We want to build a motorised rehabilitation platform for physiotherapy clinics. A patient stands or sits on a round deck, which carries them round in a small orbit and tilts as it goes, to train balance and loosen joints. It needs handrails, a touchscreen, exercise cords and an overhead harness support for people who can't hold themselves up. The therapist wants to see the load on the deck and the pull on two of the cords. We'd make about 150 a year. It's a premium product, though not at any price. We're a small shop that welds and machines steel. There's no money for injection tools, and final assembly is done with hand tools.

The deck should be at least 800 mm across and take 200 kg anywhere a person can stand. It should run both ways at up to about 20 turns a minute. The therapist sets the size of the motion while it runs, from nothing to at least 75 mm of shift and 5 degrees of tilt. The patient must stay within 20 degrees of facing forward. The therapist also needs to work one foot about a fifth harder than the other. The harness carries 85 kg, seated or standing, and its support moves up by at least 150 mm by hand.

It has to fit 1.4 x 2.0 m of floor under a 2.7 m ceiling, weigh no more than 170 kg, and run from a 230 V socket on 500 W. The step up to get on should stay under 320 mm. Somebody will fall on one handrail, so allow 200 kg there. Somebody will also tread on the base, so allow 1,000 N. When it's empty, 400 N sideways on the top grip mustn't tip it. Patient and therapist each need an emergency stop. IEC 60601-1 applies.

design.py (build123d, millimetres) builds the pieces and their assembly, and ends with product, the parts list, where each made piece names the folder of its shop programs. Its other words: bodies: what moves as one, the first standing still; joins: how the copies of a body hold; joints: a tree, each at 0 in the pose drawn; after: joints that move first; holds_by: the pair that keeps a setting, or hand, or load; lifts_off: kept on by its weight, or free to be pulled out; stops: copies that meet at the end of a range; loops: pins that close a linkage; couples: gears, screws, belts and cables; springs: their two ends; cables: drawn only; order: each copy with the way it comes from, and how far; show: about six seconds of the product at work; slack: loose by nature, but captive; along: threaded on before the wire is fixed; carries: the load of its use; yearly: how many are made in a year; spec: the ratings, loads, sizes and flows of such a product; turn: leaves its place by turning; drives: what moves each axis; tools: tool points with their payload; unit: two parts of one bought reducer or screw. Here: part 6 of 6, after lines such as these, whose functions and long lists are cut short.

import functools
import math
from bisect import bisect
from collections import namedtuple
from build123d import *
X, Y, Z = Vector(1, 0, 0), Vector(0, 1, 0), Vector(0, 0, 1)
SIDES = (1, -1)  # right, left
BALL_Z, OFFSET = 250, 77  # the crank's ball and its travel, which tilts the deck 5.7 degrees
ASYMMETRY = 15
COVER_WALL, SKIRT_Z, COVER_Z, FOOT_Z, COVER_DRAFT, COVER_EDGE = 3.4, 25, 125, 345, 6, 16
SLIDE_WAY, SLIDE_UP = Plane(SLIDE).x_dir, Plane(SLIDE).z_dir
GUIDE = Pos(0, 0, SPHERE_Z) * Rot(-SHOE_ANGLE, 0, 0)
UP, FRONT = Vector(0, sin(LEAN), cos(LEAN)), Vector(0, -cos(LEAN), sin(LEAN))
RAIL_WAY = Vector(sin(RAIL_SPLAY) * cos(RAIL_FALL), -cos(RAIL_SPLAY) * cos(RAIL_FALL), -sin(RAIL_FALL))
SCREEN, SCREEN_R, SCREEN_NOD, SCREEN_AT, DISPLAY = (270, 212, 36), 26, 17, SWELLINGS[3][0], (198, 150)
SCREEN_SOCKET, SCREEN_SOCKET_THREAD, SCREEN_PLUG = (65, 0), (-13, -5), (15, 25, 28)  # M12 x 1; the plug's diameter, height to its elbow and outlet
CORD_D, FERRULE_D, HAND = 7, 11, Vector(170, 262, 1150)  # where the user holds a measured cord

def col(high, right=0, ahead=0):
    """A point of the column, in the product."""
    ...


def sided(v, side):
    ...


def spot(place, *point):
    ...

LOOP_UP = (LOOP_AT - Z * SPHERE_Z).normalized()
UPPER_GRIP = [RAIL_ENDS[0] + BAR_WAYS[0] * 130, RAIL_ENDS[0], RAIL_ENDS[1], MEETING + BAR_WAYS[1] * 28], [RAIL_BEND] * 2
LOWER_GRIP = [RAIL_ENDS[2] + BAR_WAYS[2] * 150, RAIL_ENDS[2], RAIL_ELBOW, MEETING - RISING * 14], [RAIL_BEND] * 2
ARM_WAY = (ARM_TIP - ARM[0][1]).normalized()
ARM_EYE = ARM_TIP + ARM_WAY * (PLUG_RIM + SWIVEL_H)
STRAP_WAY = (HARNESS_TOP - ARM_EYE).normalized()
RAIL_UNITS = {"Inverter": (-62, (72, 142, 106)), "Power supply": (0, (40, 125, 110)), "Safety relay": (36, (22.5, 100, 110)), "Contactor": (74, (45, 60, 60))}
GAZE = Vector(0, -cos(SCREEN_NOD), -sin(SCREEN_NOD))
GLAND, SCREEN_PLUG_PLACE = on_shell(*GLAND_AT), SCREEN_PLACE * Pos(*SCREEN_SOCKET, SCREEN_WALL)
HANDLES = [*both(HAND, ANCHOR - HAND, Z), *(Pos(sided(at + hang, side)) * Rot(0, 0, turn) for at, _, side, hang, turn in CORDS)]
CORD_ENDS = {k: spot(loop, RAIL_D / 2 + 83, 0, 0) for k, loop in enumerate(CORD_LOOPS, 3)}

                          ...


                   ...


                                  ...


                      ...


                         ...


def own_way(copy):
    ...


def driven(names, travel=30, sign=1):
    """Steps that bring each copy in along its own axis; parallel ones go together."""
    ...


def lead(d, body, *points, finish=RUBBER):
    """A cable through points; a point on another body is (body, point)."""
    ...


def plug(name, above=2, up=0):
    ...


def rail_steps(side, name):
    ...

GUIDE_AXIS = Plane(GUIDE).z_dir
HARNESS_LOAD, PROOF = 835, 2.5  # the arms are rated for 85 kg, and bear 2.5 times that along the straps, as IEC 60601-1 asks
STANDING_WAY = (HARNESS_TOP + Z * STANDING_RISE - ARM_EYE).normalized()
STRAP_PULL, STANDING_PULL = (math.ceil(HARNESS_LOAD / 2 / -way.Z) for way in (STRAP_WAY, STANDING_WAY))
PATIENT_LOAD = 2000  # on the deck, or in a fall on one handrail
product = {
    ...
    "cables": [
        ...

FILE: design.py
        lead(6, "frame", plug("screen"), plug("screen", 26, 24), col(385, 84, -11), col(640, 72, 4), col(780, 10, 14), col(900, -8, 12), col(960, -2, 14), col(1040, -16, 14), col(1180, -6, 50), col(SCREEN_AT - 40, -24, 104),
             *(spot(GLAND, 0, 0, z) for z in (-32, -10, 8, 26)), *(col(SCREEN_AT - drop, x, ahead) for drop, x, ahead in ((2, -64, 210), (22, -67, 219), (48, -58, 219), (68, -32, 216), (74, 6, 216), (62, 46, 226))),
             *(("screen", spot(SCREEN_PLUG_PLACE, 0, -SCREEN_PLUG[2] - out, -SCREEN_PLUG[1])) for out in (8, 0))),  # controller > panel computer; the gland grips it, and its loop has slack for both hinges
        # elastic cords
        *(lead(CORD_D, "frame", end, (f"handle {k}", spot(HANDLES[k - 1], 0, 0, 12))) for k, end in CORD_ENDS.items()),
    ],
    "order": [
        # floor frame
        {"put": every("Long tube")}, put(every("Cross tube", "Side outrigger", "Entry outrigger", "Waist outrigger")), put(every("Foot bush", "Corner brace")), put(every("Bed plate", "Column plate", "Support rib")),
        put([*every("Dome post", "Motor post", "Jack post", "Cover post", "Guide cheek"), "Earth boss-1"]), put("Guide plate-1"), put("Tail stud-1", Y), *driven(every("Rivet nut")[:-4], 15),
        # orbit
        put("Bearing housing-1", Z, 80), *driven(every("Housing screw")),
        put(["Main bearing outer ring-1", "Main bearing inner ring-1"], Z, 90), put(every("Outer spacer", "Inner spacer"), Z, 80), put(["Main bearing outer ring-2", "Main bearing inner ring-2"]),
        put("Bearing cap-1"), *driven(every("Cap screw")), put("Index sensor-1"), *driven(every("Index nut"), 40),
        group("shaft", {"put": ["Main shaft-1"]}, put("Bar dowel-1", SLIDE_UP), put(every("Slip ring stator", "Slip ring rotor"), -Z, 140), *driven(every("Shaft key"), 20), put("Big pulley-1", -Z, 120)),
        put("@shaft", Z, 120), put("Shaft nut-1", -Z, 14),
        group("orbit drive", {"put": every("Reducer case", "Reducer wheel", "Orbit motor", "Orbit rotor", "Orbit brake", "Orbit encoder")}, put("Motor plate-1", -Z, 70), *driven(every("Reducer screw")),
              put("Pulley key-1", X, 15), put("Small pulley-1", -Z), put("Pulley washer-1", -Z), put("Pulley screw-1", -Z)),
        # the endless belt is laid slack round the big pulley, the guide's stand and the posts between its runs, and slipped on as the drive comes down
        put("@orbit drive", Z, 100), laid(["Belt-1"], "wound"), put(every("Motor plate washer"), Z, 20), *driven(every("Motor plate pin", "Motor plate screw")), put("Jack screw-1", -Y, 50),
        put("Slip ring stay-1", -Y, 40), *driven(every("Stay screw", "Tab screw")),
        # offset slide
        put("Slide bar-1", SLIDE_UP), *driven(every("Bar screw")), put(every("Position sensor", "Limit switch"), SLIDE_UP), *driven(every("Sensor screw")),
        group("slide", {"put": ["Carriage-1"]}, *driven(every("Rod bush")), *driven(every("Sensor magnet"), sign=-1), put("Lead nut-1", SLIDE_WAY), *driven(every("Nut screw")),
              put("Lead screw-1", SLIDE_WAY, 200), put(every("Guide rod"), SLIDE_WAY, 150), put("Crank pin-1", SLIDE_UP), *driven(every("Pin screw")), put("Motor block-1", -SLIDE_WAY, 100),
              put(["Thrust bearing outer ring-1", "Thrust bearing inner ring-1"], -SLIDE_WAY), put(["Thrust bearing outer ring-2", "Thrust bearing inner ring-2"], -SLIDE_WAY), put("Thrust nut-1", -SLIDE_WAY),
              put(every("Tail bearing outer ring", "Tail bearing inner ring"), SLIDE_WAY), put("End block-1", SLIDE_WAY), put(every("Offset motor", "Offset output"), -SLIDE_WAY), *driven(every("Gearmotor screw"), 60)),
        put("@slide", SLIDE_UP, 100), *driven(every("Block washer")), *driven(every("Block screw"), 60),
        # guide and dome
        put("Guide bush-1", GUIDE_AXIS), *driven(every("Guide bush screw")),
        group("guide", {"put": ["Guide disc-1"]}, put("Guide liner-1", Plane(GUIDE).y_dir, 200), put("Liner screw-1", -GUIDE_AXIS), put("Guide spindle-1", -GUIDE_AXIS), *driven(every("Spindle screw")), put("Rod post-1", -GUIDE_AXIS),
              put(every("Actuator case", "Actuator rod"), -GUIDE_AXIS), put("Eye pin-2", -GUIDE_AXIS)),
        put("@guide", GUIDE_AXIS, 80), put("Eye pin-1", GUIDE_AXIS), put("Retainer-1", -GUIDE_AXIS), put("Retainer screw-1", -GUIDE_AXIS),
        laid(every("Rib bedding"), "poured"), put("Dome-1", GUIDE_AXIS, 180), *driven(every("Dome screw")), put("Loop grommet-1", LOOP_UP, 20),
        put("Floor guard-1", -Z, 20), *driven(every("Guard screw", "Foot nut"), 12), put(every("Foot"), -Z),
        # electrics and cover
        group("tray", {"put": ["Tray-1"]}, *driven(every("Clinch nut", "Inlet nut", "Port grommet"), 15), put("DIN rail-1", Y), *driven(every("DIN rail screw")), put(every("Mains inlet", "Mains switch"), Y),
              *driven(every("Inlet screw")), put(some("Earth lug", 1, 2, 3), Y, 20), put(some("Earth screw", 1, 2, 3), Y, 20)),
        put("@tray"), *driven(every("Tray screw")), *(put(name, X, 220) for name in every(*RAIL_UNITS)),
        put(every("Dome ring", "Step board"), Z, 200), put(every("Step screw")),
        group("cover", {"put": ["Base cover-1"]}, *driven(every("Rivet nut")[-4:], 15)), put("@cover", Z, 350), *driven([*every("Tread screw"), *some("Cover screw", 1, 2)]),
        *driven(every("Drive hatch", "Hatch screw")),
        # platform
        group("slider", {"put": ["Guide pin-1"]}, put("Guided shoe-1", GUIDE_AXIS), put(every("Rocker washer", "Rocker seat"), GUIDE_AXIS)),
        group("carrier", {"put": ["Hub plate-1"]}, put(every("Carrier spoke")), put(every("Carrier leg", "Guide leg"), -Z), put("Board shelf-1"), *driven(every("Shoe nut")), *driven(every("Shoe pad", "Shoe stud"), 40, -1),
              *driven(every("Shoe")), put("Pin bush-1", -GUIDE_AXIS), put("@slider", -GUIDE_AXIS), *driven(every("Keeper screw")), put(every("Load cell")), *driven(every("Cell screw"), 50),
              put([*every("Pillar")[8:], "Loop clamp-1"]), put("Amplifier board-2"), put(every("Board screw")[8:])),
        group("bowl", {"put": ["Bowl-1"]}, put("Bowl wiper-1", -Z)),
        group("ball", {"put": ["Ball socket-1"]}, put(every("Ball race", "Ball")), put("Ball bush-1", SLIDE_UP)),
        # the blade, in sight between the spokes, finds its slit first; the ball then goes over the pin and centres the carrier, and the four pads are set and locked
        put("@bowl", Z, 150), put("@carrier", Z, 200), put("@ball", SLIDE_UP, 80), put("Socket cap-1"), *driven(every("Socket screw")),
        *(put(name, SLIDE_UP) for name in every("Thrust collar", "Needle bearing", "Disc springs", "Hold down", "Hold down screw")),
        put("Deck-1"), *driven(every("Deck screw"), 50), *driven(every("Bowl screw")), put("Deck mat-1"), put("Deck edge-1"),

        # column
        group("spine", {"put": ["Spine-1"]}, put("Spine flange-1", -Z), put(every("Gusset")), put(every("Top yoke", "Rail yoke"), FRONT), put(every("Rail socket"), FRONT),
              put(every("Anchor post", "Upper stud", "Lower stud", "Screen stalk"), FRONT), put("Rear stud-1", -FRONT), put(every("Socket saddle", "Socket floor", "Spring lug"), -FRONT, 120), put(every("Arm socket"), UP, 250),
              put("Panel rivet nut-1", -FRONT), *driven([*every("Flank stud", "Top flank stud"), "Earth boss-2"]),
              *driven(every("Socket grommet"), 14), put(every("Pillar")[:8], X, 20), put(["Controller board-1", "Amplifier board-1"], X, 20), put(every("Board screw")[:8], X, 20)),
        put("@spine", Z, 300), *driven(every("Flange screw"), 300), *driven(some("Earth lug", 4, 5)), *driven(some("Earth screw", 4, 5), 300), put("Tail cover-1", Y, 170), *driven(some("Cover screw", 3, 4, 5)),
        group("shell", {"put": ["Front shell-1"]}, *(put(every(*(f"{level} collar {name}" for level in ("Top", "Middle", "Low"))), sided(RAIL_WAY, side), 150) for side, name in zip(SIDES, ("right", "left"))),
              *driven(every("Cell grommet", "Screen gland", "Gland nut"), 15)),
        put("@shell", FRONT, 260), *driven(every("Shell washer")), *driven(every("Shell screw")),
        *(step for k in (1, 2) for step in (group(f"anchor {k}", {"put": [f"Cord hook-{k}"]}, *({"put": [f"{link}-{k}"], "along": f"Cord hook-{k}"} for link in ("Eye bolt", "Cord cell"))), put(f"@anchor {k}", FRONT))),
        *rail_steps(1, "right"), *rail_steps(-1, "left"), *driven(every("Saddle washer"), 120), *driven(every("Rail screw"), 120), laid(every("Seam trim"), "opened"),
        *driven(every("Rail grommet"), 20), group("rail stop", {"put": ["Stop box-1"]}, *driven(["Stop button-2", "Stop nut-3"], 70)), put("@rail stop", own_way("Stop box-1")), *driven(every("Stop saddle"), sign=-1), *driven(every("Saddle screw")),
        group("screen mount", {"put": ["Screen plate-1"]}, put("Screen lug-1", -GAZE)),
        group("screen", {"put": ["Screen back-1"]}, {"put": ["Panel computer-1"], "path": [GAZE * 60]}, put("@screen mount", -GAZE), *driven(every("Screen plate screw")), put("Screen bezel-1", GAZE), *driven(every("Bezel screw"))),
        put("@screen", FRONT), *driven(every("Friction washer"), 15), *driven(every("Screen link"), 20), put("Link stop-1"), put(every("Hinge screw"), X, 50), put(every("Hinge nut"), -X, 20), put("Screen plug-1", -GAZE, 15),
        # overhead arms and accessories
        *(step for k, (side, name) in enumerate(zip(SIDES, ("right", "left")), 1) for step in (
            group(f"{name} hook", {"put": [f"Snap hook-{k}"]}, *({"put": [f"{link}-{k}"], "along": f"Snap hook-{k}"} for link in ("Strap ring", "Swivel eye"))),
            group(f"{name} arm", {"put": [f"Arm {name}-1"]}, put(f"Arm plug-{k}", sided(ARM_WAY, side)), put(f"Cross clamp-{k}", -UP, 420), put(f"Arm sleeve-{k}", sided(ARM_WAY, side), 230), put(f"@{name} hook", sided(ARM_WAY, side)),
                  put(f"Arm bush-{k}", -UP, 340), put(f"Arm foot-{k}", -UP), put([f"Gas spring-{k}", f"Gas spring rod-{k}"], -UP)), put(f"@{name} arm", UP, 620))),
        *driven(every("Gas spring nut"), 12), put("Crossbar-1", X, 360), *driven(every("Clamp screw", "Crossbar cap")),
        group("panel", {"put": ["Rear panel-1"]}, *driven(["Stop button-1", "Reset button-1"], 60), *driven(some("Stop nut", 1, 2), 50)),
        {"put": ["@panel"], "path": [Y * 30, Z * 10, Y * 150]}, *driven(every("Panel screw")),
        *(step for k in (1, 2) for step in (group(f"knob {k}", {"put": [f"Arm knob-{k}"]}, put(f"Lock collar-{k}", FRONT)), put(f"@knob {k}", -FRONT, 120))),
        *driven(every("Lock spring"), 40), *driven(every("Lock stud"), 150),
        group("harness hook", {"put": ["Harness hook-1"]}, *({"put": [link], "along": "Harness hook-1"} for link in some("Strap ring", 3, 4))), put("@harness hook", -Y), put(every("Buckle"), -Y),
        laid(every("Strap tab", "Strap"), "threaded"), *(put([f"Bungee-{k}", f"Bungee ring-{k}"], own_way(f"Bungee-{k}"), 70) for k in (1, 2)), laid(["Harness-1"], "tied"), laid(every("Cord loop"), "tied"),
        laid(every("Measured cord"), "tied"), *driven(every("Cord handle"), 20, -1), put(every("Cord ball", "Red cord ball"), Z, 20), put("Seat cube-1"),
    ],
    "show": [{"move": {"orbit": orbit, "offset": reach, "asymmetry": skew}, "seconds": 1.5, "steady": True}
             for orbit, reach, skew in ((180, OFFSET, 0), (360, OFFSET, ASYMMETRY), (540, OFFSET, 0), (720, OFFSET, -ASYMMETRY), (900, 0, 0))],
    "spec": {"size": [1250, 1740, 2230], "grams": 170000, "volts": 230, "watts": 500,
             "loads": [*({"on": "Upper loop right-1", "newtons": newtons, "way": way, "at": UPPER_GRIP[0][0]} for newtons, way in ((600, -Z), (400, X))),
                       {"on": "Lower loop right-1", "newtons": PATIENT_LOAD, "way": -Z, "at": LOWER_GRIP[0][0]},
                       *({"on": "Swivel eye-1", "newtons": PROOF * pull, "way": way, "at": ARM_EYE} for pull, way in ((STRAP_PULL, STRAP_WAY), (STANDING_PULL, STANDING_WAY))),
                       *({"on": "Base cover-1", "newtons": 1000, "way": -Z, "at": (x, y, COVER_Z)} for x, y in ((470, -180), (230, 450)))]},
}
